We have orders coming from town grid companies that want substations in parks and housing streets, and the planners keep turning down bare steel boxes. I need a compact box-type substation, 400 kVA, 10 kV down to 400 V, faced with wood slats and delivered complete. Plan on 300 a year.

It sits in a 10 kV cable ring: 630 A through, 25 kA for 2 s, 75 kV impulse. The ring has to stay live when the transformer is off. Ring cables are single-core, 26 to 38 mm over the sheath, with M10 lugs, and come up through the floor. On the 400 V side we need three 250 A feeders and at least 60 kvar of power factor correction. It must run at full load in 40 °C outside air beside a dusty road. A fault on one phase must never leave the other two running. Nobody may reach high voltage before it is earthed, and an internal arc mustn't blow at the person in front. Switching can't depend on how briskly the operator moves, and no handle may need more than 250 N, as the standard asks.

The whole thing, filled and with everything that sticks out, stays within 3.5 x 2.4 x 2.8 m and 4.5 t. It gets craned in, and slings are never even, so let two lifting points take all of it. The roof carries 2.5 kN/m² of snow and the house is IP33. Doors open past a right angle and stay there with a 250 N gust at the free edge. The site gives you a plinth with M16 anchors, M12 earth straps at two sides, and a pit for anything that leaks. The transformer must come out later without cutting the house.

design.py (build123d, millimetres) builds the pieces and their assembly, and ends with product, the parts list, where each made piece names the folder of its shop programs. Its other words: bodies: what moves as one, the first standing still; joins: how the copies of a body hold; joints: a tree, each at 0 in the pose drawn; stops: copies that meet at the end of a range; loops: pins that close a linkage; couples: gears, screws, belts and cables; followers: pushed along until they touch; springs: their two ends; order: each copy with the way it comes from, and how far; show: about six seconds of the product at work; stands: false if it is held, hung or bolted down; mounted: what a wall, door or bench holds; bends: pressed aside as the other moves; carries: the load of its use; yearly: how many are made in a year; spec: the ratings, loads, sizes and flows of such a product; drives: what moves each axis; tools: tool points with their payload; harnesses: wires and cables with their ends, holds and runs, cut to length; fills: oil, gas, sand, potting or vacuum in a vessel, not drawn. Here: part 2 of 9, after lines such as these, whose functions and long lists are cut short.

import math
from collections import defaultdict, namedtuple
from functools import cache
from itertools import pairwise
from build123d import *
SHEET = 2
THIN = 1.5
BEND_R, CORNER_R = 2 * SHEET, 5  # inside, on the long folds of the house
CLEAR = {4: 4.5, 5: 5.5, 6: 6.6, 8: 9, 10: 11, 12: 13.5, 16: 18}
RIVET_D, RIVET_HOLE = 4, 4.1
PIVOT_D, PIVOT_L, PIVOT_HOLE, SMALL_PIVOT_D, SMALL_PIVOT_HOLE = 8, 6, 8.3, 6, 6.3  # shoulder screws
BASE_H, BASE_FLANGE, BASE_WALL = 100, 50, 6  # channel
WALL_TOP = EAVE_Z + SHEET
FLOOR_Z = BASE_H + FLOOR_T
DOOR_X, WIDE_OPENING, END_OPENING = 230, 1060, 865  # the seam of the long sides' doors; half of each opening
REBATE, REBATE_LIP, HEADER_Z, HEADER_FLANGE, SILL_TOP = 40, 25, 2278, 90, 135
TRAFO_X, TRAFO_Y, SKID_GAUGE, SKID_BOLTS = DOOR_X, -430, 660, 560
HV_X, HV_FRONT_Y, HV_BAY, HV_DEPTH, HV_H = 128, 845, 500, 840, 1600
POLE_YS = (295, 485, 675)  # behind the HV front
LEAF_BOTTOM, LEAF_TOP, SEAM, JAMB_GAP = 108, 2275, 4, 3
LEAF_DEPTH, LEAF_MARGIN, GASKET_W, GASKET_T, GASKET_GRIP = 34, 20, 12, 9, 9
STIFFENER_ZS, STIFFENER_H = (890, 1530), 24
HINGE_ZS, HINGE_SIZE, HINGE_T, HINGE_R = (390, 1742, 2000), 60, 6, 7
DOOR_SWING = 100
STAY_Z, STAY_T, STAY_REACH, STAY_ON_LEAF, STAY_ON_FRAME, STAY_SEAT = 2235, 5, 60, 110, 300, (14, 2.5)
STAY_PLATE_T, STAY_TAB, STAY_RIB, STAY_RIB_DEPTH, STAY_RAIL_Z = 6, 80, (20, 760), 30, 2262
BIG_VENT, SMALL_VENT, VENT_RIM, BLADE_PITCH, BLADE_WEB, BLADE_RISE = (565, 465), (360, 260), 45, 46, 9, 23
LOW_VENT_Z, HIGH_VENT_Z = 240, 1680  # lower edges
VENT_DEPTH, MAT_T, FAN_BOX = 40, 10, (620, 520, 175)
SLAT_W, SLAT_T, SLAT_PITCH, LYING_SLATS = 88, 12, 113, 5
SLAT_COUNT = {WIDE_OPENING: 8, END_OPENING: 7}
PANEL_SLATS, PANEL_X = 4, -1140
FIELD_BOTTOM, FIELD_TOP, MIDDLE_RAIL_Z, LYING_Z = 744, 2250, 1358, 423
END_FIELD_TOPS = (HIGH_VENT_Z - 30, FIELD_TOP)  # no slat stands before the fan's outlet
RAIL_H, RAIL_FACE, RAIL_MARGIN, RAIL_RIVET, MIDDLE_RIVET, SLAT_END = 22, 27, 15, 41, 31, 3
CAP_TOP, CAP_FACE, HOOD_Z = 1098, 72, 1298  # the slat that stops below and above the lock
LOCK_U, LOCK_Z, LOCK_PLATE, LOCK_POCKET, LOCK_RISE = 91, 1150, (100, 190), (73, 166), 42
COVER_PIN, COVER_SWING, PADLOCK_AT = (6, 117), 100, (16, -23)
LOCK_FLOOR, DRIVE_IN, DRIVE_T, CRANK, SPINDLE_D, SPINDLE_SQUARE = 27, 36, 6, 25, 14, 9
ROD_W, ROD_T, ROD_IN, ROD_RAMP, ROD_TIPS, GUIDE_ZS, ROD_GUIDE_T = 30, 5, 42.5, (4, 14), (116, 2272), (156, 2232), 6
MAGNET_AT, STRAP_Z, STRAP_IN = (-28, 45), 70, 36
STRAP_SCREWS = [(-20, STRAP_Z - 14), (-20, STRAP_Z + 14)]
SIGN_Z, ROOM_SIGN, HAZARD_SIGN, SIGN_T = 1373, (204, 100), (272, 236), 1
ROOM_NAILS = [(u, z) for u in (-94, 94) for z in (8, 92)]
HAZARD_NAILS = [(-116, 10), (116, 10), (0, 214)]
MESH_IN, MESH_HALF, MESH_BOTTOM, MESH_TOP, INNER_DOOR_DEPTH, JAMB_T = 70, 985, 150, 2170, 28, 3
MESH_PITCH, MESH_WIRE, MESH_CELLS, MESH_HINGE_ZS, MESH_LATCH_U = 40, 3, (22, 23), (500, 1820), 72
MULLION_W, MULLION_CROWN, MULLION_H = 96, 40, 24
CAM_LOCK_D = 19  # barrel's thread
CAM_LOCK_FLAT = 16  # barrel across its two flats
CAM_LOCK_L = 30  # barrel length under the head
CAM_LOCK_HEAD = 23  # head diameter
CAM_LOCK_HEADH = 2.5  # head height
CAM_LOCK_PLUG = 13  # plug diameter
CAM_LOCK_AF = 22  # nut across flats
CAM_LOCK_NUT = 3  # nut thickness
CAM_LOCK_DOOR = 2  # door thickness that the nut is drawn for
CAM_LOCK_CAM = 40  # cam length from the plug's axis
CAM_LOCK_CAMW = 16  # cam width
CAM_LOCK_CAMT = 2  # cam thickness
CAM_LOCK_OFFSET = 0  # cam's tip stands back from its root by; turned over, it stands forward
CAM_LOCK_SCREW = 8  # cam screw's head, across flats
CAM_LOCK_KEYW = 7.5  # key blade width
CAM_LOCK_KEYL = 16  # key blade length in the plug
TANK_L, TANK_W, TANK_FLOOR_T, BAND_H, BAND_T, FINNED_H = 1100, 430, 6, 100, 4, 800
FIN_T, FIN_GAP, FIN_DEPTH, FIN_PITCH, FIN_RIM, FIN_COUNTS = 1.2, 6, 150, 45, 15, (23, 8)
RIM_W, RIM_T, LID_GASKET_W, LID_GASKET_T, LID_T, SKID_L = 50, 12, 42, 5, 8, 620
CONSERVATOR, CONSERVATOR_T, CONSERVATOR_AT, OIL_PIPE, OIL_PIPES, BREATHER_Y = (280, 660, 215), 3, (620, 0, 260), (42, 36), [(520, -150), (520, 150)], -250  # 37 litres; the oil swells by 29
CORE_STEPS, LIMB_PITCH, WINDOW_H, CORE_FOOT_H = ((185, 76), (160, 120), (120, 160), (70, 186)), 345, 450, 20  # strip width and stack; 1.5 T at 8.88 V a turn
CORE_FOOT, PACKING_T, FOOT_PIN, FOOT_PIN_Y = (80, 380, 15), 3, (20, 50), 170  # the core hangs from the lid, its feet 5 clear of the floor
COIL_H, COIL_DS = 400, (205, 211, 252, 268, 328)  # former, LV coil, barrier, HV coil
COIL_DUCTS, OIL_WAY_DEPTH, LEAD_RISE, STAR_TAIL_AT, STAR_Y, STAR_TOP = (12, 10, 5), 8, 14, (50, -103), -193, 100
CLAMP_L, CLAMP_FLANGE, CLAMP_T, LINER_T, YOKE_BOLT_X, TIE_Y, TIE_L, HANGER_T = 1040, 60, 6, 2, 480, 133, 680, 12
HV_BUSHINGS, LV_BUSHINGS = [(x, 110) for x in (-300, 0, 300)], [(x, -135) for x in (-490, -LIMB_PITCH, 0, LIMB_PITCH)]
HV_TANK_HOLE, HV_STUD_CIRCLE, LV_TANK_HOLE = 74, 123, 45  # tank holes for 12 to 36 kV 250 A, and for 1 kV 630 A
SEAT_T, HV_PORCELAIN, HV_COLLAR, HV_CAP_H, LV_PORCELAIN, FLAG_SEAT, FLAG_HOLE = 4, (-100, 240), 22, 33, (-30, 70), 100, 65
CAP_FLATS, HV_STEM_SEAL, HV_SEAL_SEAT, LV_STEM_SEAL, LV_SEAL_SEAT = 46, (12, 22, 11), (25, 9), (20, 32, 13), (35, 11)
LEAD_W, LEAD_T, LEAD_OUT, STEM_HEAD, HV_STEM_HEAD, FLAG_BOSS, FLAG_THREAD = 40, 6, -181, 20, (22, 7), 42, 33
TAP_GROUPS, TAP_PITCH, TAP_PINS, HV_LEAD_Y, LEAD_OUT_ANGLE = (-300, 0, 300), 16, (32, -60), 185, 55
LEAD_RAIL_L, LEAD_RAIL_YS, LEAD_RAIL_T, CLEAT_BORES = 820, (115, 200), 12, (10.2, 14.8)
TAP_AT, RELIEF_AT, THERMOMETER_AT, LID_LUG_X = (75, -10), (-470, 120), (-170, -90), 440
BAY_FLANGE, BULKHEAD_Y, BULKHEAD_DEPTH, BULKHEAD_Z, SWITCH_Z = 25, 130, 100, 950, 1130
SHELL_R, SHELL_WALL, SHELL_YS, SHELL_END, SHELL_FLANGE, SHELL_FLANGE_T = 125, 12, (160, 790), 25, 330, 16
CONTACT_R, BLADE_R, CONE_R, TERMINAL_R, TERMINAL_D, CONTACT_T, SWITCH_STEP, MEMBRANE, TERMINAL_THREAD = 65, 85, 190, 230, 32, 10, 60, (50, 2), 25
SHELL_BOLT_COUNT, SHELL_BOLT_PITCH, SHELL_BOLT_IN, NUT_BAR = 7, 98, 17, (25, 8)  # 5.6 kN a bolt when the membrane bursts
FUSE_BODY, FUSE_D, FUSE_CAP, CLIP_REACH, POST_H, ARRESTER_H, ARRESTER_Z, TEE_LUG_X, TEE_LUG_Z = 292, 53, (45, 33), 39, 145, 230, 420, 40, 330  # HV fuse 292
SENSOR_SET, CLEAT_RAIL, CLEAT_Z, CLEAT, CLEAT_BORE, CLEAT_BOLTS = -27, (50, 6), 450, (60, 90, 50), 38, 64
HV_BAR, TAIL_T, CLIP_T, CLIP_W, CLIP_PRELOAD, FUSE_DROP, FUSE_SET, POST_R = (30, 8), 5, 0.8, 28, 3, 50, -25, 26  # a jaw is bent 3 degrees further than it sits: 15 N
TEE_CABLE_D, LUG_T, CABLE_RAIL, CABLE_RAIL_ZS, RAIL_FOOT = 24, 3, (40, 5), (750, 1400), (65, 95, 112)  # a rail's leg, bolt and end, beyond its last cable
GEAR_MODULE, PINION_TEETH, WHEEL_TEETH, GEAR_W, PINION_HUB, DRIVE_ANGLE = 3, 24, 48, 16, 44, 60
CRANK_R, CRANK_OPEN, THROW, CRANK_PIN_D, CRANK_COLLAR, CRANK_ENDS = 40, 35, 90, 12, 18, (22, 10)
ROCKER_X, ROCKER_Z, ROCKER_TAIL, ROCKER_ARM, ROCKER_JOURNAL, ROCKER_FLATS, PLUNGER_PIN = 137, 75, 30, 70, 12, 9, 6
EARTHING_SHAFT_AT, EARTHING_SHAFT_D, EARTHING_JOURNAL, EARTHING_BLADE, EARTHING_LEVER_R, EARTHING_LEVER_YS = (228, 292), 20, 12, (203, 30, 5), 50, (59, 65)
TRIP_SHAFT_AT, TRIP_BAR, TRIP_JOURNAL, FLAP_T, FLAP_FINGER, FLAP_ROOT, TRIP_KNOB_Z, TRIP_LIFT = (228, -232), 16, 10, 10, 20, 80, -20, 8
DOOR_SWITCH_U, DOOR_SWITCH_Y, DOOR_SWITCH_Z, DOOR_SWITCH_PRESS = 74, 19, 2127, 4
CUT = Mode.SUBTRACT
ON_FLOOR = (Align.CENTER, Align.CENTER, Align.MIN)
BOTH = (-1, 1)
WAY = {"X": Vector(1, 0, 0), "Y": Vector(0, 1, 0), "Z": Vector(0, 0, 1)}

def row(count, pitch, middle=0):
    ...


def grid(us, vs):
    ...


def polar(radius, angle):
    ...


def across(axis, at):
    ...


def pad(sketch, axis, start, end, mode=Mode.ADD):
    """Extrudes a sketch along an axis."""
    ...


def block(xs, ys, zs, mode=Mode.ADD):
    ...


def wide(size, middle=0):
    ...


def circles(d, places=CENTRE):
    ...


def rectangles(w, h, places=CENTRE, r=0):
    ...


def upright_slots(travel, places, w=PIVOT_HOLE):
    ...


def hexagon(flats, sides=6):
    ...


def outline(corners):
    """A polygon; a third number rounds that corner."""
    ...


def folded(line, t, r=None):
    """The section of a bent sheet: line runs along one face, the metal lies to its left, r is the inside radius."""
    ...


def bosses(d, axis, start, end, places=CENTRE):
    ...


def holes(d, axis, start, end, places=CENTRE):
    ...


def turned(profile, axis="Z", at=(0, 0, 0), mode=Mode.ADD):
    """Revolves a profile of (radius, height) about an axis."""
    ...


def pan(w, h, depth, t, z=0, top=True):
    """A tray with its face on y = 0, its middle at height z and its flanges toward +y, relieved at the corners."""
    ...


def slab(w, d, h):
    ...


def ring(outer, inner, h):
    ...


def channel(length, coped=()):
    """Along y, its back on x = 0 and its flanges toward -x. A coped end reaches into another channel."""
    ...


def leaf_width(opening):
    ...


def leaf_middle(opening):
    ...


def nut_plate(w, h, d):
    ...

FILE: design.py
def make_roof_nut_plate():
    return nut_plate(60, 60, 10)


def make_eye_plate():
    return nut_plate(120, 30, 8)


def make_eye_bolt():
    with BuildPart() as eye:  # DIN 580 M8
        turned([(0, -13), (4, -13), (4, 0), (10, 0), (10, 2.7), (2.5, 6), (0, 6)])
        with Locations(Location((0, 0, 18), (90, 0, 0))):
            Torus(14, 3.9)
    return eye.part


# Leaves: the outer face on y = 0, the middle on x = 0

TRANSFORMER_VENTS, SWITCHGEAR_VENTS = [(BIG_VENT, LOW_VENT_Z), (BIG_VENT, HIGH_VENT_Z)], [(SMALL_VENT, LOW_VENT_Z)]
LEAF_H, LEAF_MIDDLE_Z = LEAF_TOP - LEAF_BOTTOM, (LEAF_TOP + LEAF_BOTTOM) / 2


def vent_rivets(size, u=0, z=0):
    return grid(row(2, size[0] - 30, u), row(2, size[1] - 30, z))


def vent_opening(size, u, z):
    pad(rectangles(size[0] - 2 * VENT_RIM + 16, size[1] - 2 * VENT_RIM + 16, [(u, z)], 2), "Y", 0, SHEET, CUT)
    holes(RIVET_HOLE, "Y", 0, SHEET, vent_rivets(size, u, z))


def leaf(opening, vents, lock):
    with BuildPart() as door:
        pan(leaf_width(opening), LEAF_H, LEAF_DEPTH, SHEET, LEAF_MIDDLE_Z)
        holes(RIVET_HOLE, "Y", 0, SHEET, screen_rivets(SLAT_COUNT[opening], lock))
        for size, z in vents:
            vent_opening(size, 0, z + size[1] / 2)
        if lock:
            pad(rectangles(LOCK_POCKET[0] + 8, LOCK_POCKET[1] + 8, [(LOCK_U - leaf_middle(opening), LOCK_Z + LOCK_RISE)], 4), "Y", 0, SHEET, CUT)
    return door.part


def make_transformer_leaf():
    return leaf(WIDE_OPENING, TRANSFORMER_VENTS, False)


def make_transformer_lock_leaf():
    return leaf(WIDE_OPENING, TRANSFORMER_VENTS, True)


def make_lv_leaf():
    return leaf(END_OPENING, SWITCHGEAR_VENTS, False)


def make_lv_lock_leaf():
    return leaf(END_OPENING, SWITCHGEAR_VENTS, True)


def make_hv_leaf():
    return leaf(WIDE_OPENING, SWITCHGEAR_VENTS, False)


def make_hv_lock_leaf():
    return leaf(WIDE_OPENING, SWITCHGEAR_VENTS, True)


def stiffener(opening):
    with BuildPart() as hat:
        pad(folded([(0, 45), (0, 25), (STIFFENER_H, 25), (STIFFENER_H, -25), (0, -25), (0, -45)], THIN), "X", *wide(leaf_width(opening) - 3 * LEAF_MARGIN))
    return hat.part


def make_wide_stiffener():
    return stiffener(WIDE_OPENING)


def make_narrow_stiffener():
    return stiffener(END_OPENING)


def make_meeting_strip():
    root = -SEAM / 2 - LEAF_MARGIN
    with BuildPart() as angle:  # the locked leaf shuts on it
        pad(folded([(root, SHEET), (root, REBATE), (REBATE_LIP, REBATE)], SHEET, BEND_R), "Z", SILL_TOP + 5, HEADER_Z - REBATE_LIP - 5)
    return angle.part


def door_gasket(opening, all_round):
    """Sponge on a carrier that is pressed onto the edge of the leaf's flanges, which lies on y = 0."""
    w, h = leaf_width(opening), LEAF_H
    inside = w / 2 + 1 - GASKET_W
    with BuildPart() as strip:
        block(wide(w + 2), (-GASKET_GRIP, GASKET_T), wide(h + 2))
        pad(rectangles(w, h) - rectangles(w - 2 * SHEET, h - 2 * SHEET), "Y", -GASKET_GRIP, 0, CUT)
        block((-inside, inside if all_round else w), (-GASKET_GRIP, GASKET_T), wide(h + 2 - 2 * GASKET_W), CUT)
    return strip.part


def hinge_leaf(side, knuckles, gaps):
    block((0, side * HINGE_SIZE / 2), (HINGE_R - HINGE_T, HINGE_R), wide(HINGE_SIZE))
    for span in gaps:
        block(wide(2 * HINGE_R + 1), wide(2 * HINGE_R), span, CUT)
    block(wide(4), wide(2 * HINGE_R), wide(HINGE_SIZE), CUT)
    for span in knuckles:
        bosses(2 * HINGE_R - 0.6, "Z", *span)


def make_hinge_frame_half():
    with BuildPart() as half:
        hinge_leaf(1, [(-30, -15), (15, 30)], [(-15, 15)])
        bosses(7, "Z", -15, 15)
    return half.part


def make_hinge_door_half():
    with BuildPart() as half:
        hinge_leaf(-1, [(-14.9, 14.9)], [(-30, -14.9), (14.9, 30)])
        holes(7.1, "Z", -15, 15)
    return half.part


def make_stay_rib():
    (near, far), depth, tip = (STAY_ON_LEAF - u for u in STAY_RIB), STAY_RIB_DEPTH, STAY_REACH + 15
    with BuildPart() as rib:
        pad(outline([(far, 0), (near, 0), (near, depth, 6), (55, depth, 10), (15, tip, 12), (-15, tip, 12), (-55, depth, 10), (far + 100, depth), (far, 12, 6)]), "Z", *wide(STAY_PLATE_T))
        holes(6, "Z", *wide(STAY_PLATE_T), [(0, STAY_REACH)])
    return rib.part


def stay_pegs(opening):
    return grid(row(2, 2 * (opening - STAY_ON_FRAME) - JAMB_GAP), [STAY_REACH])


def stay_rail(opening):
    low, notch, top = (z - STAY_Z - PIVOT_L for z in (STAY_RAIL_Z, ROD_TIPS[1] + 8, WALL_TOP - SHEET))
    with BuildPart() as rail:  # closes the header to a box, and carries the stays' pegs
        block(wide(2 * (opening - REBATE_LIP - 1)), (0, STAY_PLATE_T), (low, top))
        pad(rectangles(2 * ROD_W, 2 * (notch - low), [(LOCK_U, low)], 6), "Y", 0, STAY_PLATE_T, CUT)
        for u, _ in stay_pegs(opening):
            pad(folded([(0, low), (0, 0), (STAY_REACH + 15, 0)], STAY_PLATE_T), "X", *wide(STAY_TAB, u))
        holes(6, "Z", 0, STAY_PLATE_T, stay_pegs(opening))
    return rail.part


def make_long_stay_rail():
    return stay_rail(WIDE_OPENING)


def make_end_stay_rail():
    return stay_rail(END_OPENING)


STAY_PIVOT, STAY_PIN = Vector(STAY_ON_LEAF, HINGE_R + SHEET + STAY_REACH), Vector(STAY_ON_FRAME, HINGE_R + REBATE + SHEET + STAY_REACH)  # from the hinge
STAY_SLOT = (STAY_PIN.length - STAY_PIVOT.length - 3, (STAY_PIN - STAY_PIVOT.rotate(Axis.Z, -DOOR_SWING)).length - 0.1)


def make_wind_stay():
    near, far = STAY_SLOT
    with BuildPart() as bar:
        with BuildSketch():
            with Locations((far / 2 + 3, 0)):
                SlotCenterToCenter(far + 6, 25)
            with Locations(((near + far) / 2, 0)):
                SlotCenterToCenter(far - near, PIVOT_HOLE, mode=CUT)
            Circle(PIVOT_HOLE / 2, mode=CUT)
        extrude(amount=STAY_T)
        holes(STAY_SEAT[0], "Z", 0, STAY_SEAT[1], [(far, 0)])  # drops over the peg's head and holds the open leaf until it is lifted
    return bar.part


# Lock

def make_lock_box():
    w, h = LOCK_POCKET
    middle = [(0, LOCK_RISE)]
    with BuildPart() as box:
        pad(rectangles(*LOCK_PLATE, [(0, LOCK_RISE + 3)], 6), "Y", -3, 0)
        pad(rectangles(w + 7, h + 7, middle, 6), "Y", 0, LOCK_FLOOR + 3)
        pad(rectangles(w, h, middle, 3), "Y", -3, LOCK_FLOOR, CUT)
        fillet(box.edges().filter_by_position(Axis.Y, LOCK_FLOOR - 1, LOCK_FLOOR + 1), 0.6)
        turned([(0, LOCK_FLOOR), (14, LOCK_FLOOR), (14, LOCK_FLOOR + 3), (12, LOCK_FLOOR + 3, 1), (12, DRIVE_IN - 0.2), (0, DRIVE_IN - 0.2)], "Y")
        holes(SPINDLE_D, "Y", LOCK_FLOOR, DRIVE_IN)
        block((22, w / 2), (18, LOCK_FLOOR), (-9, -3))  # stop when unlocked
        block((-w / 2, MAGNET_AT[0] + 7), (1, LOCK_FLOOR), wide(14, MAGNET_AT[1]))  # magnet post
        holes(8.1, "Y", 1, 4, [MAGNET_AT])
        holes(9, "Y", 7, LOCK_FLOOR + 3, [MAGNET_AT])
        holes(4, "X", -w, w, [COVER_PIN])
        bosses(14, "Y", LOCK_FLOOR, STRAP_IN, STRAP_SCREWS)
        holes(6, "Y", LOCK_FLOOR + 1.5, STRAP_IN, STRAP_SCREWS)
    return box.part


def make_padlock_staple():
    with BuildPart() as staple:  # also the lever's stop when locked
        pad(rectangles(2 * (LOCK_FLOOR - PADLOCK_AT[0]), 20, [PADLOCK_AT], 1), "X", 3, 8)
        holes(8, "X", 3, 8, [PADLOCK_AT])
    return staple.part


def make_lock_strap():
    with BuildPart() as strap:  # draws the box's flange onto the leaf from behind
        pad(folded([(-45, SHEET), (-45, STRAP_IN), (45, STRAP_IN), (45, SHEET)], SHEET), "Z", *wide(54))
        holes(CLEAR[6], "Y", STRAP_IN, STRAP_IN + SHEET, [(u, z - STRAP_Z) for u, z in STRAP_SCREWS])
    return strap.part


def make_lock_cover():
    pin, knee, r = Vector(COVER_PIN), Vector(1 - SHEET, 65), 2.1 + SHEET
    lean = math.degrees(math.atan2(pin.X - knee.X, pin.Y - knee.Y) - math.asin(r / (pin - knee).length))
    root = pin + Vector(polar(r, 180 - lean))
    knuckle = Pos(pin) * Rot(0, 0, -lean) * (circles(2 * r) - circles(2 * (r - SHEET)) - rectangles(r, r, [(-r / 2, -r / 2)]))
    with BuildPart() as cover:
        for section in (folded([(root.X, root.Y), (knee.X, knee.Y), (knee.X, 15), (-12, 0), (-12, -15)], SHEET), knuckle):
            pad(section, "X", *wide(LOCK_POCKET[0] - 1))
    return cover.part


def make_lock_lever():
    with BuildPart() as lever:
        turned([(0, 6), (9, 6, 2), (9, LOCK_FLOOR), (SPINDLE_D / 2 - 0.1, LOCK_FLOOR), (SPINDLE_D / 2 - 0.1, DRIVE_IN), (0, DRIVE_IN)], "Y")
        pad(rectangles(20, 64, [(16, 0)], 5), "X", -3, 3)
        holes(8, "X", -3, 3, [PADLOCK_AT])
        pad(rectangles(SPINDLE_SQUARE, SPINDLE_SQUARE), "Y", DRIVE_IN, DRIVE_IN + DRIVE_T - 0.3)
        holes(6, "Y", DRIVE_IN - 10, DRIVE_IN + DRIVE_T)
    return lever.part


def make_drive_plate():
    with BuildPart() as plate:
        pad(rectangles(24, 2 * CRANK + 22, r=10), "Y", 0, DRIVE_T)
        pad(rectangles(SPINDLE_SQUARE + 0.2, SPINDLE_SQUARE + 0.2), "Y", 0, DRIVE_T, CUT)
        holes(6, "Y", 0, DRIVE_T, grid([0], (-CRANK, CRANK)))
    return plate.part


def lock_rod(tip, guide):
    length, screw = abs(tip - LOCK_Z) - CRANK, abs(guide - LOCK_Z) - CRANK
    with BuildPart() as rod:
        pad(rectangles(ROD_W, length + 10, [(0, length / 2 - 5)], 8), "Y", 0, ROD_T)
        holes(PIVOT_HOLE, "Y", 0, ROD_T)
        pad(outline([(0, length - ROD_RAMP[1]), (ROD_RAMP[0], length), (0, length)]), "X", *wide(ROD_W), CUT)  # the ramp draws the leaf onto its gasket
        pad(upright_slots(CRANK + 4, [(0, screw + CRANK / 2)]), "Y", 0, ROD_T, CUT)
    return rod.part


def make_lower_lock_rod():
    return lock_rod(ROD_TIPS[0], GUIDE_ZS[0])


def make_upper_lock_rod():
    return lock_rod(ROD_TIPS[1], GUIDE_ZS[1])


GUIDE_IN = DRIVE_IN + DRIVE_T


def make_rod_guide():
    with BuildPart() as bracket:
        pad(folded([(15, GUIDE_IN), (-26, GUIDE_IN), (-26, SHEET + ROD_GUIDE_T), (-66, SHEET + ROD_GUIDE_T)], ROD_GUIDE_T), "Z", *wide(ROD_W))
        holes(6, "Y", GUIDE_IN - ROD_GUIDE_T, GUIDE_IN)
    return bracket.part


# Vents, about the middle of the frame's back

def vent_louvre(size):
    """The blades are cut free on three sides and folded inward, so that they shed rain."""
    w, h = (v - 2 * VENT_RIM for v in size)
    levels, gap = row(round(h / BLADE_PITCH), BLADE_PITCH), BLADE_PITCH - BLADE_WEB
    with BuildPart() as panel:
        pad(rectangles(*size, r=3), "Y", -THIN, 0)
        pad(rectangles(w, gap, grid([0], levels)), "Y", -THIN, 0, CUT)
        for root in (z - gap / 2 for z in levels):
            pad(folded([(BLADE_RISE - THIN, root + 2 + BLADE_RISE), (-THIN, root + 2), (-THIN, root)], THIN), "X", *wide(w - 4))
        holes(RIVET_HOLE, "Y", -THIN, 0, vent_rivets(size))
    return panel.part


def cage_room(size):
    return size[0] - 2 * VENT_RIM + 5, size[1] - 2 * VENT_RIM + 5


def vent_cage(size):
    w, h = cage_room(size)
    columns, tiers = round(w / 120), round(h / 120)
    du, dz = (w - 30) / columns, (h - 30) / tiers
    with BuildPart() as cage:  # open at the top, where the mat slides in
        pan(w + 2 * THIN, h + 2 * THIN, VENT_DEPTH, THIN, top=False)
        pad(rectangles(du - 8, dz - 8, grid(row(columns, du), row(tiers, dz))), "Y", 0, THIN, CUT)
    return cage.part


def filter_mat(size):
    return slab(cage_room(size)[0], MAT_T, cage_room(size)[1])


def make_large_vent_cage():
    return vent_cage(BIG_VENT)


def make_small_vent_cage():
    return vent_cage(SMALL_VENT)


def make_large_vent_louvre():
    return vent_louvre(BIG_VENT)


def make_small_vent_louvre():
    return vent_louvre(SMALL_VENT)


def make_large_filter_mat():
    return filter_mat(BIG_VENT)


def make_insect_screen():
    w, h = cage_room(BIG_VENT)
    with BuildPart() as screen:
        pad(rectangles(w - 0.6, h, [(0, h / 2)]), "Y", *wide(MAT_T))
        fillet(screen.edges(), 3)
        pad(rectangles(w - 24, h - 24, [(0, h / 2)]), "Y", -MAT_T / 2, MAT_T / 2 - 0.5, CUT)
    return screen.part


def make_small_filter_mat():
    return filter_mat(SMALL_VENT)


# Slats pass through slots in the rails' slopes, which hold them off the steel.

RAIL_SLOPE = RAIL_H - THIN
SLAT_Y = -RAIL_SLOPE + SLAT_T / 2


def rail_length(count):
    return (count - 1) * SLAT_PITCH + SLAT_W + 2 * RAIL_MARGIN


def rail_rivets(count):
    return row(2, (count - 2) * SLAT_PITCH if count > 1 else SLAT_W + RAIL_MARGIN + 1)


def screen_rivets(count, lock=False, top=FIELD_TOP):
    edge = RAIL_FACE + RAIL_RIVET
    places = grid(rail_rivets(count), (FIELD_BOTTOM + edge, MIDDLE_RAIL_Z - RAIL_FACE / 2 - MIDDLE_RIVET, top - edge))
    places += grid(row(2, rail_length(count) - 2 * edge), [LYING_Z + z for z in rail_rivets(LYING_SLATS)])
    if lock:  # the hood covers the first gap
        places[1] = (places[1][0] + SLAT_PITCH, places[1][1])
        places += grid([row(count, SLAT_PITCH)[0] + u for u in rail_rivets(1)], [CAP_TOP - CAP_FACE - RAIL_RIVET])
    return places


def slat_slots(count, edge, way):
    """Slots from the face's edge down the slope, cut square to the sheet."""
    down = THIN + SLAT_T + 0.2
    corners = [(-1, -2), (-1, down + 2), (down - 2, down + 2), (down + 2, down - 2), (down + 2, -2)]
    slot = outline([(y - RAIL_H, edge + way * z) for y, z in corners])
    extrude([(across("X", u - (SLAT_W + 1) / 2) * slot).face() for u in row(count, SLAT_PITCH)], amount=SLAT_W + 1, dir=WAY["X"], mode=CUT)


def end_rail(count, face=RAIL_FACE):
    with BuildPart() as rail:
        pad(folded([(-THIN, face + RAIL_RIVET + 10), (-THIN, face + RAIL_SLOPE), (-RAIL_H, face), (-RAIL_H, 0), (0, 0)], THIN), "X", *wide(rail_length(count)))
        slat_slots(count, face, 1)
        holes(RIVET_HOLE, "Y", -THIN, 0, grid(rail_rivets(count), [face + RAIL_RIVET]))
    return rail.part


def middle_rail(count, lock=False):
    edge = RAIL_FACE / 2
    half = [(-THIN, edge + MIDDLE_RIVET + 9), (-THIN, edge + RAIL_SLOPE), (-RAIL_H, edge)]
    first, last = rail_rivets(count)
    with BuildPart() as rail:
        pad(folded(half + [(y, -z) for y, z in half[::-1]], THIN), "X", *wide(rail_length(count)))
        for way in BOTH:
            slat_slots(count, way * edge, way)
        holes(RIVET_HOLE, "Y", -THIN, 0, grid((first + lock * SLAT_PITCH, last), [-edge - MIDDLE_RIVET]))
    return rail.part


WIDE_SLATS, NARROW_SLATS = SLAT_COUNT[WIDE_OPENING], SLAT_COUNT[END_OPENING]


def make_wide_end_rail():
    return end_rail(WIDE_SLATS)


def make_narrow_end_rail():
    return end_rail(NARROW_SLATS)


def make_panel_end_rail():
    return end_rail(PANEL_SLATS)


def make_side_rail():
    return end_rail(LYING_SLATS)


def make_slat_cap():
    return end_rail(1, CAP_FACE)


def make_wide_middle_rail():
    return middle_rail(WIDE_SLATS)


def make_narrow_middle_rail():
    return middle_rail(NARROW_SLATS)


def make_panel_middle_rail():
    return middle_rail(PANEL_SLATS)


def make_wide_lock_rail():
    return middle_rail(WIDE_SLATS, True)


def make_narrow_lock_rail():
    return middle_rail(NARROW_SLATS, True)


def make_slat_hood():
    with BuildPart() as hood:
        pad(folded([(-RAIL_H, MIDDLE_RAIL_Z - RAIL_FACE / 2 - THIN - HOOD_Z), (-RAIL_H, 0), (0, 0)], THIN), "X", *wide(rail_length(1)))
    return hood.part


def slat(span):
    with BuildPart() as board:
        Box(SLAT_W, SLAT_T, span - 2 * SLAT_END)
        chamfer(board.edges().filter_by(Axis.Z).group_by(Axis.Y)[0], 1.5)
    return board.part


def make_upright_slat():
    return slat(FIELD_TOP - FIELD_BOTTOM)


def make_slat_below_fan():
    return slat(END_FIELD_TOPS[0] - FIELD_BOTTOM)


def make_slat_above_lock():
    return slat(FIELD_TOP - HOOD_Z)


def make_slat_below_lock():
    return slat(CAP_TOP - FIELD_BOTTOM)


def make_wide_lying_slat():
    return slat(rail_length(WIDE_SLATS))


def make_narrow_lying_slat():
    return slat(rail_length(NARROW_SLATS))


def make_panel_lying_slat():
    return slat(rail_length(PANEL_SLATS))


def make_room_sign():
    with BuildPart() as sign:
        pad(rectangles(*ROOM_SIGN, [(0, ROOM_SIGN[1] / 2)], 3), "Y", -SIGN_T, 0)
        holes(2.2, "Y", -SIGN_T, 0, ROOM_NAILS)
    return sign.part


def make_hazard_sign():
    w, h = HAZARD_SIGN
    with BuildPart() as sign:
        pad(outline([(-w / 2, 0, 8), (w / 2, 0, 8), (0, h, 8)]), "Y", -SIGN_T, 0)
        holes(2.2, "Y", -SIGN_T, 0, HAZARD_NAILS)
    return sign.part


def make_sign_nail():
    with BuildPart() as nail:
        turned([(0, -10), (1, -8), (1, 0), (3, 0), (2, 1.5), (0, 1.5)])
    return nail.part


# Mesh doors

MESH_W, MESH_H, MESH_Z = leaf_width(MESH_HALF), MESH_TOP - MESH_BOTTOM, (MESH_TOP + MESH_BOTTOM) / 2
MESH_SIZE = [n * MESH_PITCH + MESH_WIRE for n in MESH_CELLS]
MESH_ZS = row(2, MESH_SIZE[1] + 80)


def cam_lock_hole(u, z):
    with BuildSketch() as hole:
        with Locations((u, z)):
            Circle(CAM_LOCK_D / 2 + 0.1)
            Rectangle(2 * CAM_LOCK_D, CAM_LOCK_FLAT + 0.2, mode=Mode.INTERSECT)
    pad(hole.sketch, "Y", 0, SHEET, CUT)


def make_mesh_door():
    with BuildPart() as door:
        pan(MESH_W, MESH_H, INNER_DOOR_DEPTH, SHEET)
        pad(rectangles(MESH_SIZE[0] - 24, MESH_SIZE[1] - 24, grid([0], MESH_ZS), 8), "Y", 0, SHEET, CUT)
        cam_lock_hole(MESH_LATCH_U - leaf_middle(MESH_HALF), 0)
    return door.part


def make_wire_mesh():
    with BuildPart() as net:  # square wires in one plane
        with GridLocations(MESH_PITCH, 0, MESH_CELLS[0] + 1, 1):
            Box(MESH_WIRE, MESH_WIRE, MESH_SIZE[1])
        with Locations(*((0, 0, z) for z in row(MESH_CELLS[1] + 1, MESH_PITCH))):
            Box(MESH_SIZE[0], MESH_WIRE, MESH_WIRE)
    return net.part


def make_mesh_jamb():
    with BuildPart() as angle:
        pad(folded([(MESH_HALF, MESH_IN), (WIDE_OPENING - 12, MESH_IN), (WIDE_OPENING - 12, REBATE + SHEET)], JAMB_T, BEND_R), "Z", *wide(MESH_H))
    return angle.part


def make_mullion():
    half = [(-MULLION_W / 2, 0), (-MULLION_CROWN / 2, 0), (-MULLION_CROWN / 2, MULLION_H)]
    with BuildPart() as hat:
        pad(folded(half + [(-x, y) for x, y in half[::-1]], SHEET, BEND_R), "Z", 0, WALL_TOP - SHEET - 4 - FLOOR_Z)
    return hat.part


def make_mullion_tie():
    return slab(80, 40, 4)


DOOR_SWITCH_SCREWS = grid(row(2, 20, DOOR_SWITCH_U), [DOOR_SWITCH_Y])


def make_switch_shelf():
    root, flange, back, (left, right) = MULLION_CROWN / 2 + SHEET, INNER_DOOR_DEPTH + SHEET, INNER_DOOR_DEPTH + MULLION_H, wide(40, DOOR_SWITCH_U)
    with BuildPart() as shelf:
        pad(outline([(root, flange, BEND_R + 1), (left, flange), (left, 10, 3), (right, 10, 3), (right, back, 3), (root, back)]), "Z", *wide(4))
        holes(4, "Z", *wide(4), DOOR_SWITCH_SCREWS)
    return shelf.part


def make_door_switch():
    with BuildPart() as body:
        pad(rectangles(31, 67, [(0, 21.5)], 2), "Z", 0, 30)
        pad(rectangles(28, 43, [(0, 30.5)]), "Z", 29.5, 30, CUT)
        holes(4.3, "Z", 0, 30, grid(row(2, 20), [0]))
        holes(8.2, "Y", -12, 3, [(0, 12.5)])
        bosses(20, "Y", 55, 70, [(0, 15)])
    return body.part


def make_door_switch_plunger():
    with BuildPart() as plunger:
        bosses(8, "Y", -21, -4, [(0, 12.5)])
    return plunger.part


def make_cam_lock_barrel():
    with BuildPart() as barrel:
        Cylinder(CAM_LOCK_D / 2, CAM_LOCK_L, align=(Align.CENTER, Align.CENTER, Align.MAX))
        Box(CAM_LOCK_D, CAM_LOCK_FLAT, 2 * CAM_LOCK_L, mode=Mode.INTERSECT)
        Cylinder(CAM_LOCK_HEAD / 2, CAM_LOCK_HEADH, align=(Align.CENTER, Align.CENTER, Align.MIN))
        chamfer(barrel.edges().group_by(Axis.Z)[-1], 0.4 * CAM_LOCK_HEADH)
        Cylinder(CAM_LOCK_PLUG / 2 + 0.05, 3 * CAM_LOCK_L, mode=Mode.SUBTRACT)
    return barrel.part


def make_cam_lock_plug():
    root = -CAM_LOCK_L - 0.2  # the cam's near side
    with BuildPart() as plug:
        with Locations((0, 0, CAM_LOCK_HEADH)):
            Cylinder(CAM_LOCK_PLUG / 2, CAM_LOCK_HEADH + CAM_LOCK_L + 0.2, align=(Align.CENTER, Align.CENTER, Align.MAX))
            Box(2.3, CAM_LOCK_KEYW + 0.3, 2 * CAM_LOCK_KEYL + 1, mode=Mode.SUBTRACT)  # keyway
        with BuildSketch(Plane.XY.offset(root - CAM_LOCK_CAMT)):
            Circle(CAM_LOCK_CAMW / 2)
            Rectangle(CAM_LOCK_CAMW / 2 + 4, CAM_LOCK_CAMW, align=(Align.MIN, Align.CENTER))
        extrude(amount=CAM_LOCK_CAMT)
        with Locations((CAM_LOCK_CAMW / 2 + 2, 0, root)):  # the step of an offset cam
            Box(CAM_LOCK_CAMT, CAM_LOCK_CAMW, CAM_LOCK_OFFSET + CAM_LOCK_CAMT, align=(Align.MIN, Align.CENTER, Align.MAX))
        with Locations((CAM_LOCK_CAMW / 2 + 2, 0, root - CAM_LOCK_OFFSET)):
            Box(CAM_LOCK_CAM - CAM_LOCK_CAMW / 2 - 2, CAM_LOCK_CAMW, CAM_LOCK_CAMT, align=(Align.MIN, Align.CENTER, Align.MAX))
        fillet(plug.edges().filter_by(Axis.Z).group_by(Axis.X)[-1], 3)
        with BuildSketch(Plane.XY.offset(root - 5.5)):
            RegularPolygon(CAM_LOCK_SCREW / 2, 6, major_radius=False)
        extrude(amount=5.5 - CAM_LOCK_CAMT)  # the cam's screw
    return plug.part


def make_cam_lock_nut():
    with BuildPart() as nut:
        with BuildSketch(Plane.XY.offset(-CAM_LOCK_DOOR - CAM_LOCK_NUT)):
            RegularPolygon(CAM_LOCK_AF / 2, 6, major_radius=False)
            Circle(CAM_LOCK_D / 2 + 0.05, mode=Mode.SUBTRACT)
        extrude(amount=CAM_LOCK_NUT)
    return nut.part


# Transformer tank

BAND_ZS = (BASE_H + TANK_FLOOR_T, BASE_H + TANK_FLOOR_T + BAND_H + FINNED_H)
RIM_Z = BAND_ZS[1] + BAND_H
LID_Z = RIM_Z + RIM_T + LID_GASKET_T
LID_TOP = LID_Z + LID_T
LID_BOLTS = grid(row(9, (TANK_L + 60) / 8), row(2, TANK_W + 60)) + grid(row(2, TANK_L + 60), row(2, 160))
BUSHING_STUDS = [polar(HV_STUD_CIRCLE / 2, a) for a in (45, 135, 225, 315)]
DRAIN_X, SOCKET_L = 420, 25


def make_skid():
    with BuildPart() as skid:
        add(channel(SKID_L))
        holes(CLEAR[16], "Z", 0, BASE_WALL, grid([-BASE_FLANGE / 2], row(2, SKID_BOLTS)))
    return skid.part


def make_tank_floor():
    return slab(TANK_L + 24, TANK_W + 24, TANK_FLOOR_T)


@cache
def make_tank_band():
    x, y = TANK_L / 2 + BAND_T, TANK_W / 2 + BAND_T
    with BuildPart() as band:
        pad(folded([(-x, 0), (-x, -y), (x, -y), (x, 0)], BAND_T), "Z", 0, BAND_H)
    return band.part


def make_drain_band():
    with BuildPart() as band:
        add(make_tank_band())
        holes(18, "Y", -TANK_W, 0, [(DRAIN_X, 30)])
    return band.part


def finned_wall(length, count):
    fins = grid(row(count, FIN_PITCH, length / 2), [FINNED_H / 2])
    with BuildPart() as wall:
        block((0, length), (0, FIN_T), (0, FINNED_H))
        pad(rectangles(FIN_GAP + 2 * FIN_T, FINNED_H - 2 * FIN_RIM, fins), "Y", 0, FIN_DEPTH)
        pad(rectangles(FIN_GAP, FINNED_H - 2 * (FIN_RIM + FIN_T), fins), "Y", 0, FIN_DEPTH - FIN_T, CUT)
    return wall.part


def make_long_finned_wall():
    return finned_wall(TANK_L + 2 * FIN_T, FIN_COUNTS[0])


def make_short_finned_wall():
    return finned_wall(TANK_W, FIN_COUNTS[1])


def tank_frame(w, t):
    with BuildPart() as frame:
        pad(rectangles(TANK_L + 2 * w, TANK_W + 2 * w, r=10), "Z", 0, t)
        pad(rectangles(TANK_L, TANK_W, r=BAND_T), "Z", 0, t, CUT)
    return frame.part


def make_tank_rim():
    with BuildPart() as rim:
        add(tank_frame(RIM_W, RIM_T))
        holes(10, "Z", 0, RIM_T, LID_BOLTS)
    return rim.part


def make_lid_gasket():
    with BuildPart() as gasket:  # squeezed by 1 mm
        add(tank_frame(LID_GASKET_W, LID_GASKET_T + 1))
        holes(CLEAR[10], "Z", 0, LID_GASKET_T + 1, LID_BOLTS)
    return gasket.part


def make_gasket_stop():
    x, y = TANK_L / 2 + RIM_W, TANK_W / 2 + RIM_W
    with BuildPart() as bar:  # the lid is bolted down onto it
        pad(folded([(-x, -1), (-x, -y), (x, -y), (x, -1)], LID_GASKET_T, 8), "Z", 0, LID_GASKET_T)
    return bar.part


def make_tank_lid():
    with BuildPart() as lid:
        pad(rectangles(TANK_L + 2 * RIM_W + 10, TANK_W + 2 * RIM_W + 10, r=15), "Z", 0, LID_T)
        for d, places in ((CLEAR[10], LID_BOLTS), (HV_TANK_HOLE, HV_BUSHINGS), (LV_TANK_HOLE, LV_BUSHINGS), (42.4, [TAP_AT]), (OIL_PIPE[1], OIL_PIPES), (30, [RELIEF_AT]), (20, [THERMOMETER_AT])):
            holes(d, "Z", 0, LID_T, places)
    return lid.part


def make_lid_lug():
    with BuildPart() as lug:
        pad(outline([(-40, 0), (40, 0), (40, 90, 35), (-40, 90, 35)]), "X", *wide(12))
        holes(36, "X", -6, 6, [(0, 52)])
    return lug.part


def make_drain_socket():
    return ring(40, 20, SOCKET_L)


def make_drain_valve():
    with BuildPart() as valve:
        turned([(0, -16), (10, -16), (10, 0), (14, 0), (14, 35), (19, 35), (19, 65, 3), (0, 65)])
        pad(hexagon(32), "Z", 0, 12)
        holes(12, "Z", -16, 20)
    return valve.part


def make_conservator_pipe():
    return ring(*OIL_PIPE, CONSERVATOR_AT[2])


def make_conservator_trough():
    (w, length, h), t = CONSERVATOR, CONSERVATOR_T
    with BuildPart() as trough:
        pad(folded([(-length / 2, h), (-length / 2, 0), (length / 2, 0), (length / 2, h)], t), "X", *wide(w))
        pad(outline([(t - w / 2, 0), (w / 2 - t, 0), (w / 2 - t, h - t, t), (t - w / 2, h - t, t)]), "Y", *wide(length), Mode.INTERSECT)
        holes(OIL_PIPE[1], "Z", 0, t, [(x - CONSERVATOR_AT[0], y) for x, y in OIL_PIPES])
        holes(18, "Y", -length / 2, 0, [(0, h / 2)])
    return trough.part


def make_conservator_hood():
    (w, length, h), t = CONSERVATOR, CONSERVATOR_T
    with BuildPart() as hood:
        pad(folded([(w / 2, 0), (w / 2, h), (-w / 2, h), (-w / 2, 0)], t), "Y", *wide(length))
        holes(18, "Z", h - t, h, [(0, BREATHER_Y)])
    return hood.part


def make_oil_gauge():
    with BuildPart() as gauge:
        turned([(0, -16), (10, -16), (10, 15), (40, 15, 3), (40, 40, 2), (36, 40), (36, 38), (0, 38)])
        pad(hexagon(30), "Z", 0, 12)
    return gauge.part


def make_breather():
    with BuildPart() as jar:
        turned([(0, -16), (10, -16), (10, 15), (35, 15, 3), (35, 125), (42, 125), (42, 150, 8), (0, 150)])
        pad(hexagon(30), "Z", 0, 12)
        holes(12, "Z", -16, 20)
    return jar.part


def make_oil_thermometer():
    with BuildPart() as dial:
        turned([(0, -130), (6, -130), (6, -12), (10, -12), (10, 0), (8, 0), (8, 120), (0, 120)])
        pad(hexagon(30), "Z", 0, 12)
        turned([(0, -16), (36, -16), (36, -18), (40, -18, 2), (40, 14, 4), (0, 14)], "Y", (0, 0, 150))
    return dial.part


def make_relief_valve():
    with BuildPart() as valve:
        turned([(0, -12), (15, -12), (15, 0), (20, 0), (20, 30), (34, 30), (34, 70, 10), (0, 70)])
        pad(hexagon(46), "Z", 0, 12)
        holes(22, "Z", -12, 25)
    return valve.part


def make_tap_switch():
    y, z = TAP_PINS
    with BuildPart() as body:  # z = 0 under the lid; a rack in the bar bridges two of each phase's six pins
        turned([(0, z), (18, z), (18, -25), (32, -15), (32, 0), (21, 0), (21, 28), (0, 28)])
        block(wide(2 * TAP_GROUPS[-1] + 7 * TAP_PITCH), wide(40), wide(40, z))
        holes(16.1, "Z", -40, 28)
        bosses(6, "Y", 0, y, [(u, z) for x in TAP_GROUPS for u in row(6, TAP_PITCH, x)])
    return body.part


def make_tap_knob():
    with BuildPart() as knob:
        turned([(0, -40), (8, -40), (8, 28), (20, 28), (20, 42, 3), (0, 42)])
        pad(rectangles(10, 38, r=3), "Z", 42, 62)
    return knob.part


def make_tap_switch_nut():
    with BuildPart() as nut:
        pad(hexagon(55), "Z", 0, 10)
        holes(42, "Z", 0, 10)
    return nut.part


# Core and coils

YOKE_H, CORE_STACK = CORE_STEPS[0][0], CORE_STEPS[-1][1]
YOKE_PITCH = WINDOW_H + YOKE_H
YOKE_ZS = [BAND_ZS[0] + CORE_FOOT_H + YOKE_H / 2 + k * YOKE_PITCH for k in (0, 1)]
END_RING_T = (WINDOW_H - COIL_H) / 2
COIL_Z = YOKE_ZS[0] + YOKE_H / 2 + END_RING_T
CLAMP_Y = CORE_STACK / 2 + LINER_T
HANGER_BOLT = 55
LEAD_Y = -(COIL_DS[1] + COIL_DS[2]) / 4
LEAD_TOP = LID_Z + LV_PORCELAIN[0] - STEM_HEAD


def core_packets(strip):
    """strip: the outline of a sheet, from half its width."""
    with BuildPart() as stack:
        for w, thick in CORE_STEPS:
            pad(outline(strip(w / 2)), "Y", *wide(thick))
    return stack.part


def make_yoke():
    return core_packets(lambda h: [(-LIMB_PITCH - h, h), (h - LIMB_PITCH, -h), (-h, -h), (0, 0), (h, -h), (LIMB_PITCH - h, -h), (LIMB_PITCH + h, h)])


def make_outer_limb():
    return core_packets(lambda h: [(-h, h), (h, -h), (h, YOKE_PITCH + h), (-h, YOKE_PITCH - h)])


def make_middle_limb():
    return core_packets(lambda h: [(-h, h), (0, 0), (h, h), (h, YOKE_PITCH - h), (0, YOKE_PITCH), (-h, YOKE_PITCH - h)])


def make_yoke_clamp():
    with BuildPart() as beam:
        pad(folded([(CLAMP_FLANGE, YOKE_H / 2), (0, YOKE_H / 2), (0, -YOKE_H / 2), (CLAMP_FLANGE, -YOKE_H / 2)], CLAMP_T, 8), "X", *wide(CLAMP_L))
        holes(CLEAR[16], "Y", 0, CLAMP_T, grid(row(2, 2 * YOKE_BOLT_X), [0]))
        holes(CLEAR[12], "Y", 0, CLAMP_T, grid(row(2, 2 * YOKE_BOLT_X), [HANGER_BOLT]))
        holes(CLEAR[12], "Z", *wide(YOKE_H), grid(row(2, LIMB_PITCH), [TIE_Y - CLAMP_Y]))
    return beam.part


def make_yoke_liner():
    return slab(2 * LIMB_PITCH + YOKE_H, LINER_T, YOKE_H)


def make_core_foot():
    w, length, t = CORE_FOOT
    with BuildPart() as bar:
        block(wide(w), wide(length), (-t, 0))
        block(wide(w), wide(2 * CLAMP_Y + 2), (-PACKING_T, 0), CUT)
        holes(FOOT_PIN[0] + 4, "Z", -t, 0, grid([0], wide(2 * FOOT_PIN_Y)))
    return bar.part


def make_foot_pad():  # keeps the steel off the yoke's edges
    return slab(CORE_FOOT[0] + 10, 2 * CLAMP_Y, PACKING_T)

def make_foot_pin():
    r, h = FOOT_PIN[0] / 2, FOOT_PIN[1]
    with BuildPart() as pin:
        turned([(0, 0), (r, 0), (r, h - 20), (3, h), (0, h)])
    return pin.part


def make_limb_wedge():  # two are driven down each limb once its coil is on
    return slab(CORE_STEPS[-1][0], PACKING_T, COIL_H)


def make_core_hanger():
    drop = LID_Z - YOKE_ZS[1] - HANGER_BOLT
    with BuildPart() as strap:
        pad(folded([(CLAMP_Y, -20), (CLAMP_Y, drop), (-CLAMP_Y, drop), (-CLAMP_Y, -20)], HANGER_T, 15), "X", *wide(60))
        holes(12, "Y", -CLAMP_Y, CLAMP_Y)
    return strap.part


def coil_layer(k):
    return ring(COIL_DS[k + 1] - 0.1, COIL_DS[k], COIL_H)


def make_coil_former():
    return coil_layer(0)


def make_lv_coil():  # 26 turns of foil 400 x 0.55
    return coil_layer(1)


def make_coil_barrier():
    count, w, depth = COIL_DUCTS
    with BuildPart() as tube:  # sticks hold the oil ducts open under the HV coil
        add(ring(COIL_DS[3] - 2 * depth, COIL_DS[2], COIL_H))
        with PolarLocations((COIL_DS[3] - depth) / 2, count):
            Box(depth + 2, w, COIL_H, align=ON_FLOOR)
        add(coil_layer(2), mode=Mode.INTERSECT)
    return tube.part


def make_hv_coil():  # 1182 turns of 2.5 wire, tapped at 1126 for 10 kV; impedance near 4 per cent
    return coil_layer(3)


def make_coil_end_ring():
    with BuildPart() as plate:
        add(ring(COIL_DS[4], COIL_DS[0], END_RING_T))
        block((-LEAD_W / 2 - 5, STAR_TAIL_AT[0] + LEAD_W / 2 + 5), (-COIL_DS[4], 0), (0, END_RING_T), CUT)  # the leads' way out
        with PolarLocations(COIL_DS[2] / 2, 5, angular_range=300):
            Box(110, 30, OIL_WAY_DEPTH, align=ON_FLOOR, mode=CUT)  # oil ways
    return plate.part


def make_lv_lead():
    top, stem = LEAD_TOP - COIL_Z - COIL_H, LV_BUSHINGS[0][1]
    with BuildPart() as lead:
        line = [(stem + 18, top), (LEAD_OUT, top), (LEAD_OUT, LEAD_RISE), (LEAD_Y - LEAD_T / 2, LEAD_RISE), (LEAD_Y - LEAD_T / 2, 0)]
        pad(folded(line, LEAD_T), "X", *wide(LEAD_W))
        holes(CLEAR[10], "Z", top - LEAD_T, top, [(0, stem)])
    return lead.part


def make_star_tail():
    x, y = STAR_TAIL_AT[0], STAR_TAIL_AT[1] - LEAD_T / 2
    with BuildPart() as tail:
        pad(folded([(STAR_Y, STAR_TOP), (STAR_Y, LEAD_RISE), (y, LEAD_RISE), (y, 0)], LEAD_T), "X", *wide(LEAD_W, x))
    return tail.part


def make_star_bar():
    return flat_bar((LEAD_W, LEAD_T), (LV_BUSHINGS[0][0] - LEAD_W / 2, LIMB_PITCH + STAR_TAIL_AT[0] + LEAD_W / 2))


def make_neutral_lead():
    top, stem = LEAD_TOP - COIL_Z - COIL_H, LV_BUSHINGS[0][1]
    with BuildPart() as lead:
        pad(folded([(stem + 18, top), (STAR_Y, top), (STAR_Y, STAR_TOP - LEAD_W)], LEAD_T), "X", *wide(LEAD_W))
        holes(CLEAR[10], "Z", top - LEAD_T, top, [(0, stem)])
    return lead.part


def lead_board(*bores):
    with BuildPart() as board:
        block(wide(LEAD_RAIL_L), LEAD_RAIL_YS, (0, LEAD_RAIL_T))
        for d, places in ((CLEAR[12], grid(row(2, LIMB_PITCH), [TIE_Y])), *bores):
            holes(d, "Z", 0, LEAD_RAIL_T, places)
    return board.part


def make_lead_cleat():
    return lead_board(*((d, [(x + u, HV_LEAD_Y) for x in TAP_GROUPS]) for d, u in zip(CLEAT_BORES, (0, TAP_AT[0]))))


def make_lead_rail():
    return lead_board((5, grid(TAP_GROUPS, row(2, 11, HV_LEAD_Y))))  # a tie goes through each pair


# Bushings, about their seats

def make_hv_porcelain():
    low, high = HV_PORCELAIN
    sheds = [p for z in (95, 145, 195) for p in ((33, z, 5), (70, z - 6, 3), (70, z + 4, 3), (33, z + 24, 8))]
    with BuildPart() as body:  # bushing 12/250
        turned([(6.5, low), (28, low, 4), (35, -30), (35, 0), (54, 0, 2), (54, HV_COLLAR, 2), (33, HV_COLLAR), *sheds, (33, high, 4), (6.5, high)])
    return body.part


def make_hv_stem():
    low, high = HV_PORCELAIN
    with BuildPart() as stem:
        bosses(HV_STEM_HEAD[0], "Z", low - HV_STEM_HEAD[1], low)
        bosses(12, "Z", low, high + 60)
    return stem.part


def bushing_cap(d, height, seat):
    with BuildPart() as cap:  # draws the stem up, and squeezes the ring that keeps the oil in by a sixth
        pad(hexagon(CAP_FLATS), "Z", 0, height)
        turned([(0, 0), (CAP_FLATS / 2, 0), (26, 3), (26, height - 12), (18, height, 4), (0, height)], mode=Mode.INTERSECT)
        holes(d, "Z", 0, height)
        holes(seat[0], "Z", 0, seat[1])
    return cap.part


def make_hv_bushing_cap():
    return bushing_cap(HV_STEM_SEAL[0], HV_CAP_H, HV_SEAL_SEAT)


def make_lv_bushing_cap():  # the flag is tightened onto it before the lead is bolted to the stem
    return bushing_cap(LV_STEM_SEAL[0], FLAG_SEAT - LV_PORCELAIN[1], LV_SEAL_SEAT)


def stem_seal(d, outer, height):
    with BuildPart() as bead:  # stretched over the stem
        turned([(r, z, 2.4) for r, z in ((d / 2 - 0.2, 0), (outer / 2, 0), (outer / 2, height), (d / 2 - 0.2, height))])
    return bead.part


def make_hv_bushing_gasket():
    return ring(106, 70.4, SEAT_T + 1)


def make_bushing_stud():
    with BuildPart() as stud:
        bosses(10, "Z", 0, 45)
        bosses(13, "Z", 0, 3)  # weld collar, ISO 13918
    return stud.part


def make_hv_bushing_clamp():
    with BuildPart() as shoe:
        pad(rectangles(124, 124, r=20), "Z", 0, 6)
        holes(67, "Z", 0, 6)
        block(wide(67), (0, 62), (0, 6), CUT)
        holes(CLEAR[10], "Z", 0, 6, BUSHING_STUDS)
    return shoe.part


def make_lv_porcelain():
    with BuildPart() as body:  # bushing 1/630
        spigot, high = LV_TANK_HOLE / 2 - 1, LV_PORCELAIN[1]
        turned([(10.5, -SEAT_T - 6), (spigot, -SEAT_T - 6), (spigot, 0), (35, 0, 2), (35, 16, 3), (26, 26, 4), (26, 38, 3), (38, 40, 2), (38, 48, 2), (26, 58, 4), (26, high, 3), (10.5, high)])
    return body.part


def make_lv_inner_porcelain():
    return ring(70, 21, -LV_PORCELAIN[0])


LV_STEM_FOOT = LEAD_TOP - LID_TOP - SEAT_T


def make_lv_stem():
    with BuildPart() as stem:
        turned([(0, LV_STEM_FOOT), (17, LV_STEM_FOOT), (17, LV_STEM_FOOT + STEM_HEAD), (10, LV_STEM_FOOT + STEM_HEAD), (10, FLAG_SEAT + 25), (0, FLAG_SEAT + 25)])
        holes(10, "Z", LV_STEM_FOOT, LV_STEM_FOOT + STEM_HEAD)
    return stem.part


def make_lv_bushing_gasket():
    return ring(68, LV_TANK_HOLE, SEAT_T + 1)


def make_lv_flag():
    with BuildPart() as flag:
        block(wide(36), wide(40), (0, FLAG_BOSS))
        block(wide(12), wide(40), (FLAG_BOSS, FLAG_HOLE + 20))
        holes(20, "Z", 0, FLAG_THREAD)
        holes(10, "X", -6, 6, [(0, FLAG_HOLE)])
    return flag.part


# HV bays

HV_PAN_W, DECK_L = HV_BAY - SHEET, HV_DEPTH - BULKHEAD_Y - BAY_FLANGE - 3
DECK_Y, DECK_Z, SHELL_Y = BULKHEAD_Y + 2 + DECK_L / 2, SWITCH_Z - SHELL_FLANGE_T, sum(SHELL_YS) / 2
FLANGE_RIVET, FRONT_RIVET_ZS, DECK_RIVET_YS, BULKHEAD_RIVETS = 14, (250, 1180), (200, 750), grid([80], (1000, 1550))
TOP_Z = HV_H - BAY_FLANGE  # the tops lie flanges up, and are riveted from outside
CARCASE_RIVETS = grid([HV_DEPTH - FLANGE_RIVET], FRONT_RIVET_ZS) + BULKHEAD_RIVETS + grid(DECK_RIVET_YS, [DECK_Z - FLANGE_RIVET])
CLOSING_RIVETS = grid([FLANGE_RIVET], FRONT_RIVET_ZS) + grid(DECK_RIVET_YS, [TOP_Z + FLANGE_RIVET])
SHELL_BOLT_XS, SHELL_BOLT_YS = wide(SHELL_FLANGE - 2 * SHELL_BOLT_IN), row(SHELL_BOLT_COUNT, SHELL_BOLT_PITCH, SHELL_Y)
SHELL_BOLTS = grid(SHELL_BOLT_XS, SHELL_BOLT_YS)
DRIVE_X, DRIVE_Z = polar(GEAR_MODULE * (PINION_TEETH + WHEEL_TEETH) / 2, DRIVE_ANGLE)
SWITCH_DRIVE, EARTH_DRIVE = DRIVES = [(DRIVE_X, DRIVE_Z), (DRIVE_X, -DRIVE_Z)]
CRANK_CLOSED = 360 - CRANK_OPEN - THROW
TRIP_LINK_X = ROCKER_X + ROCKER_TAIL
MECHANISM_BOLTS, BACK_PLATE_BOLTS, BLOCKER_SCREW = grid((-180, 180), (-100, 100)), grid((-135, 135), [150]), (DRIVE_X, -160)
BACK_PLATE_TAPS, COVER_Z = [*MECHANISM_BOLTS, *BACK_PLATE_BOLTS, BLOCKER_SCREW], 1260
COVER_SCREWS = grid((-218, 218), row(2, 440, COVER_Z))
PALM_Z = SWITCH_Z - TERMINAL_R + 15
CLIP_ZS = (PALM_Z - FUSE_DROP - FUSE_BODY - FUSE_CAP[1], PALM_Z - FUSE_DROP)
FUSE_Z = CLIP_ZS[0] + (CLIP_W + FUSE_BODY) / 2  # its shoulder stands on the lower clip, which takes the striker's recoil
CLIP_X = POST_H - HV_PAN_W / 2 + TAIL_T
SENSOR_YS, CLEAT_YS = [y + SENSOR_SET for y in POLE_YS], [y - POLE_YS[1] for y in POLE_YS]
CLEAT_RAIL_BOLTS = grid(wide(2 * (CLEAT_YS[-1] + RAIL_FOOT[1]), POLE_YS[1]), [CLEAT_Z])
JOURNALS = [(TRIP_JOURNAL, TRIP_SHAFT_AT[0], SWITCH_Z + TRIP_SHAFT_AT[1]), (EARTHING_JOURNAL, *EARTHING_SHAFT_AT)]
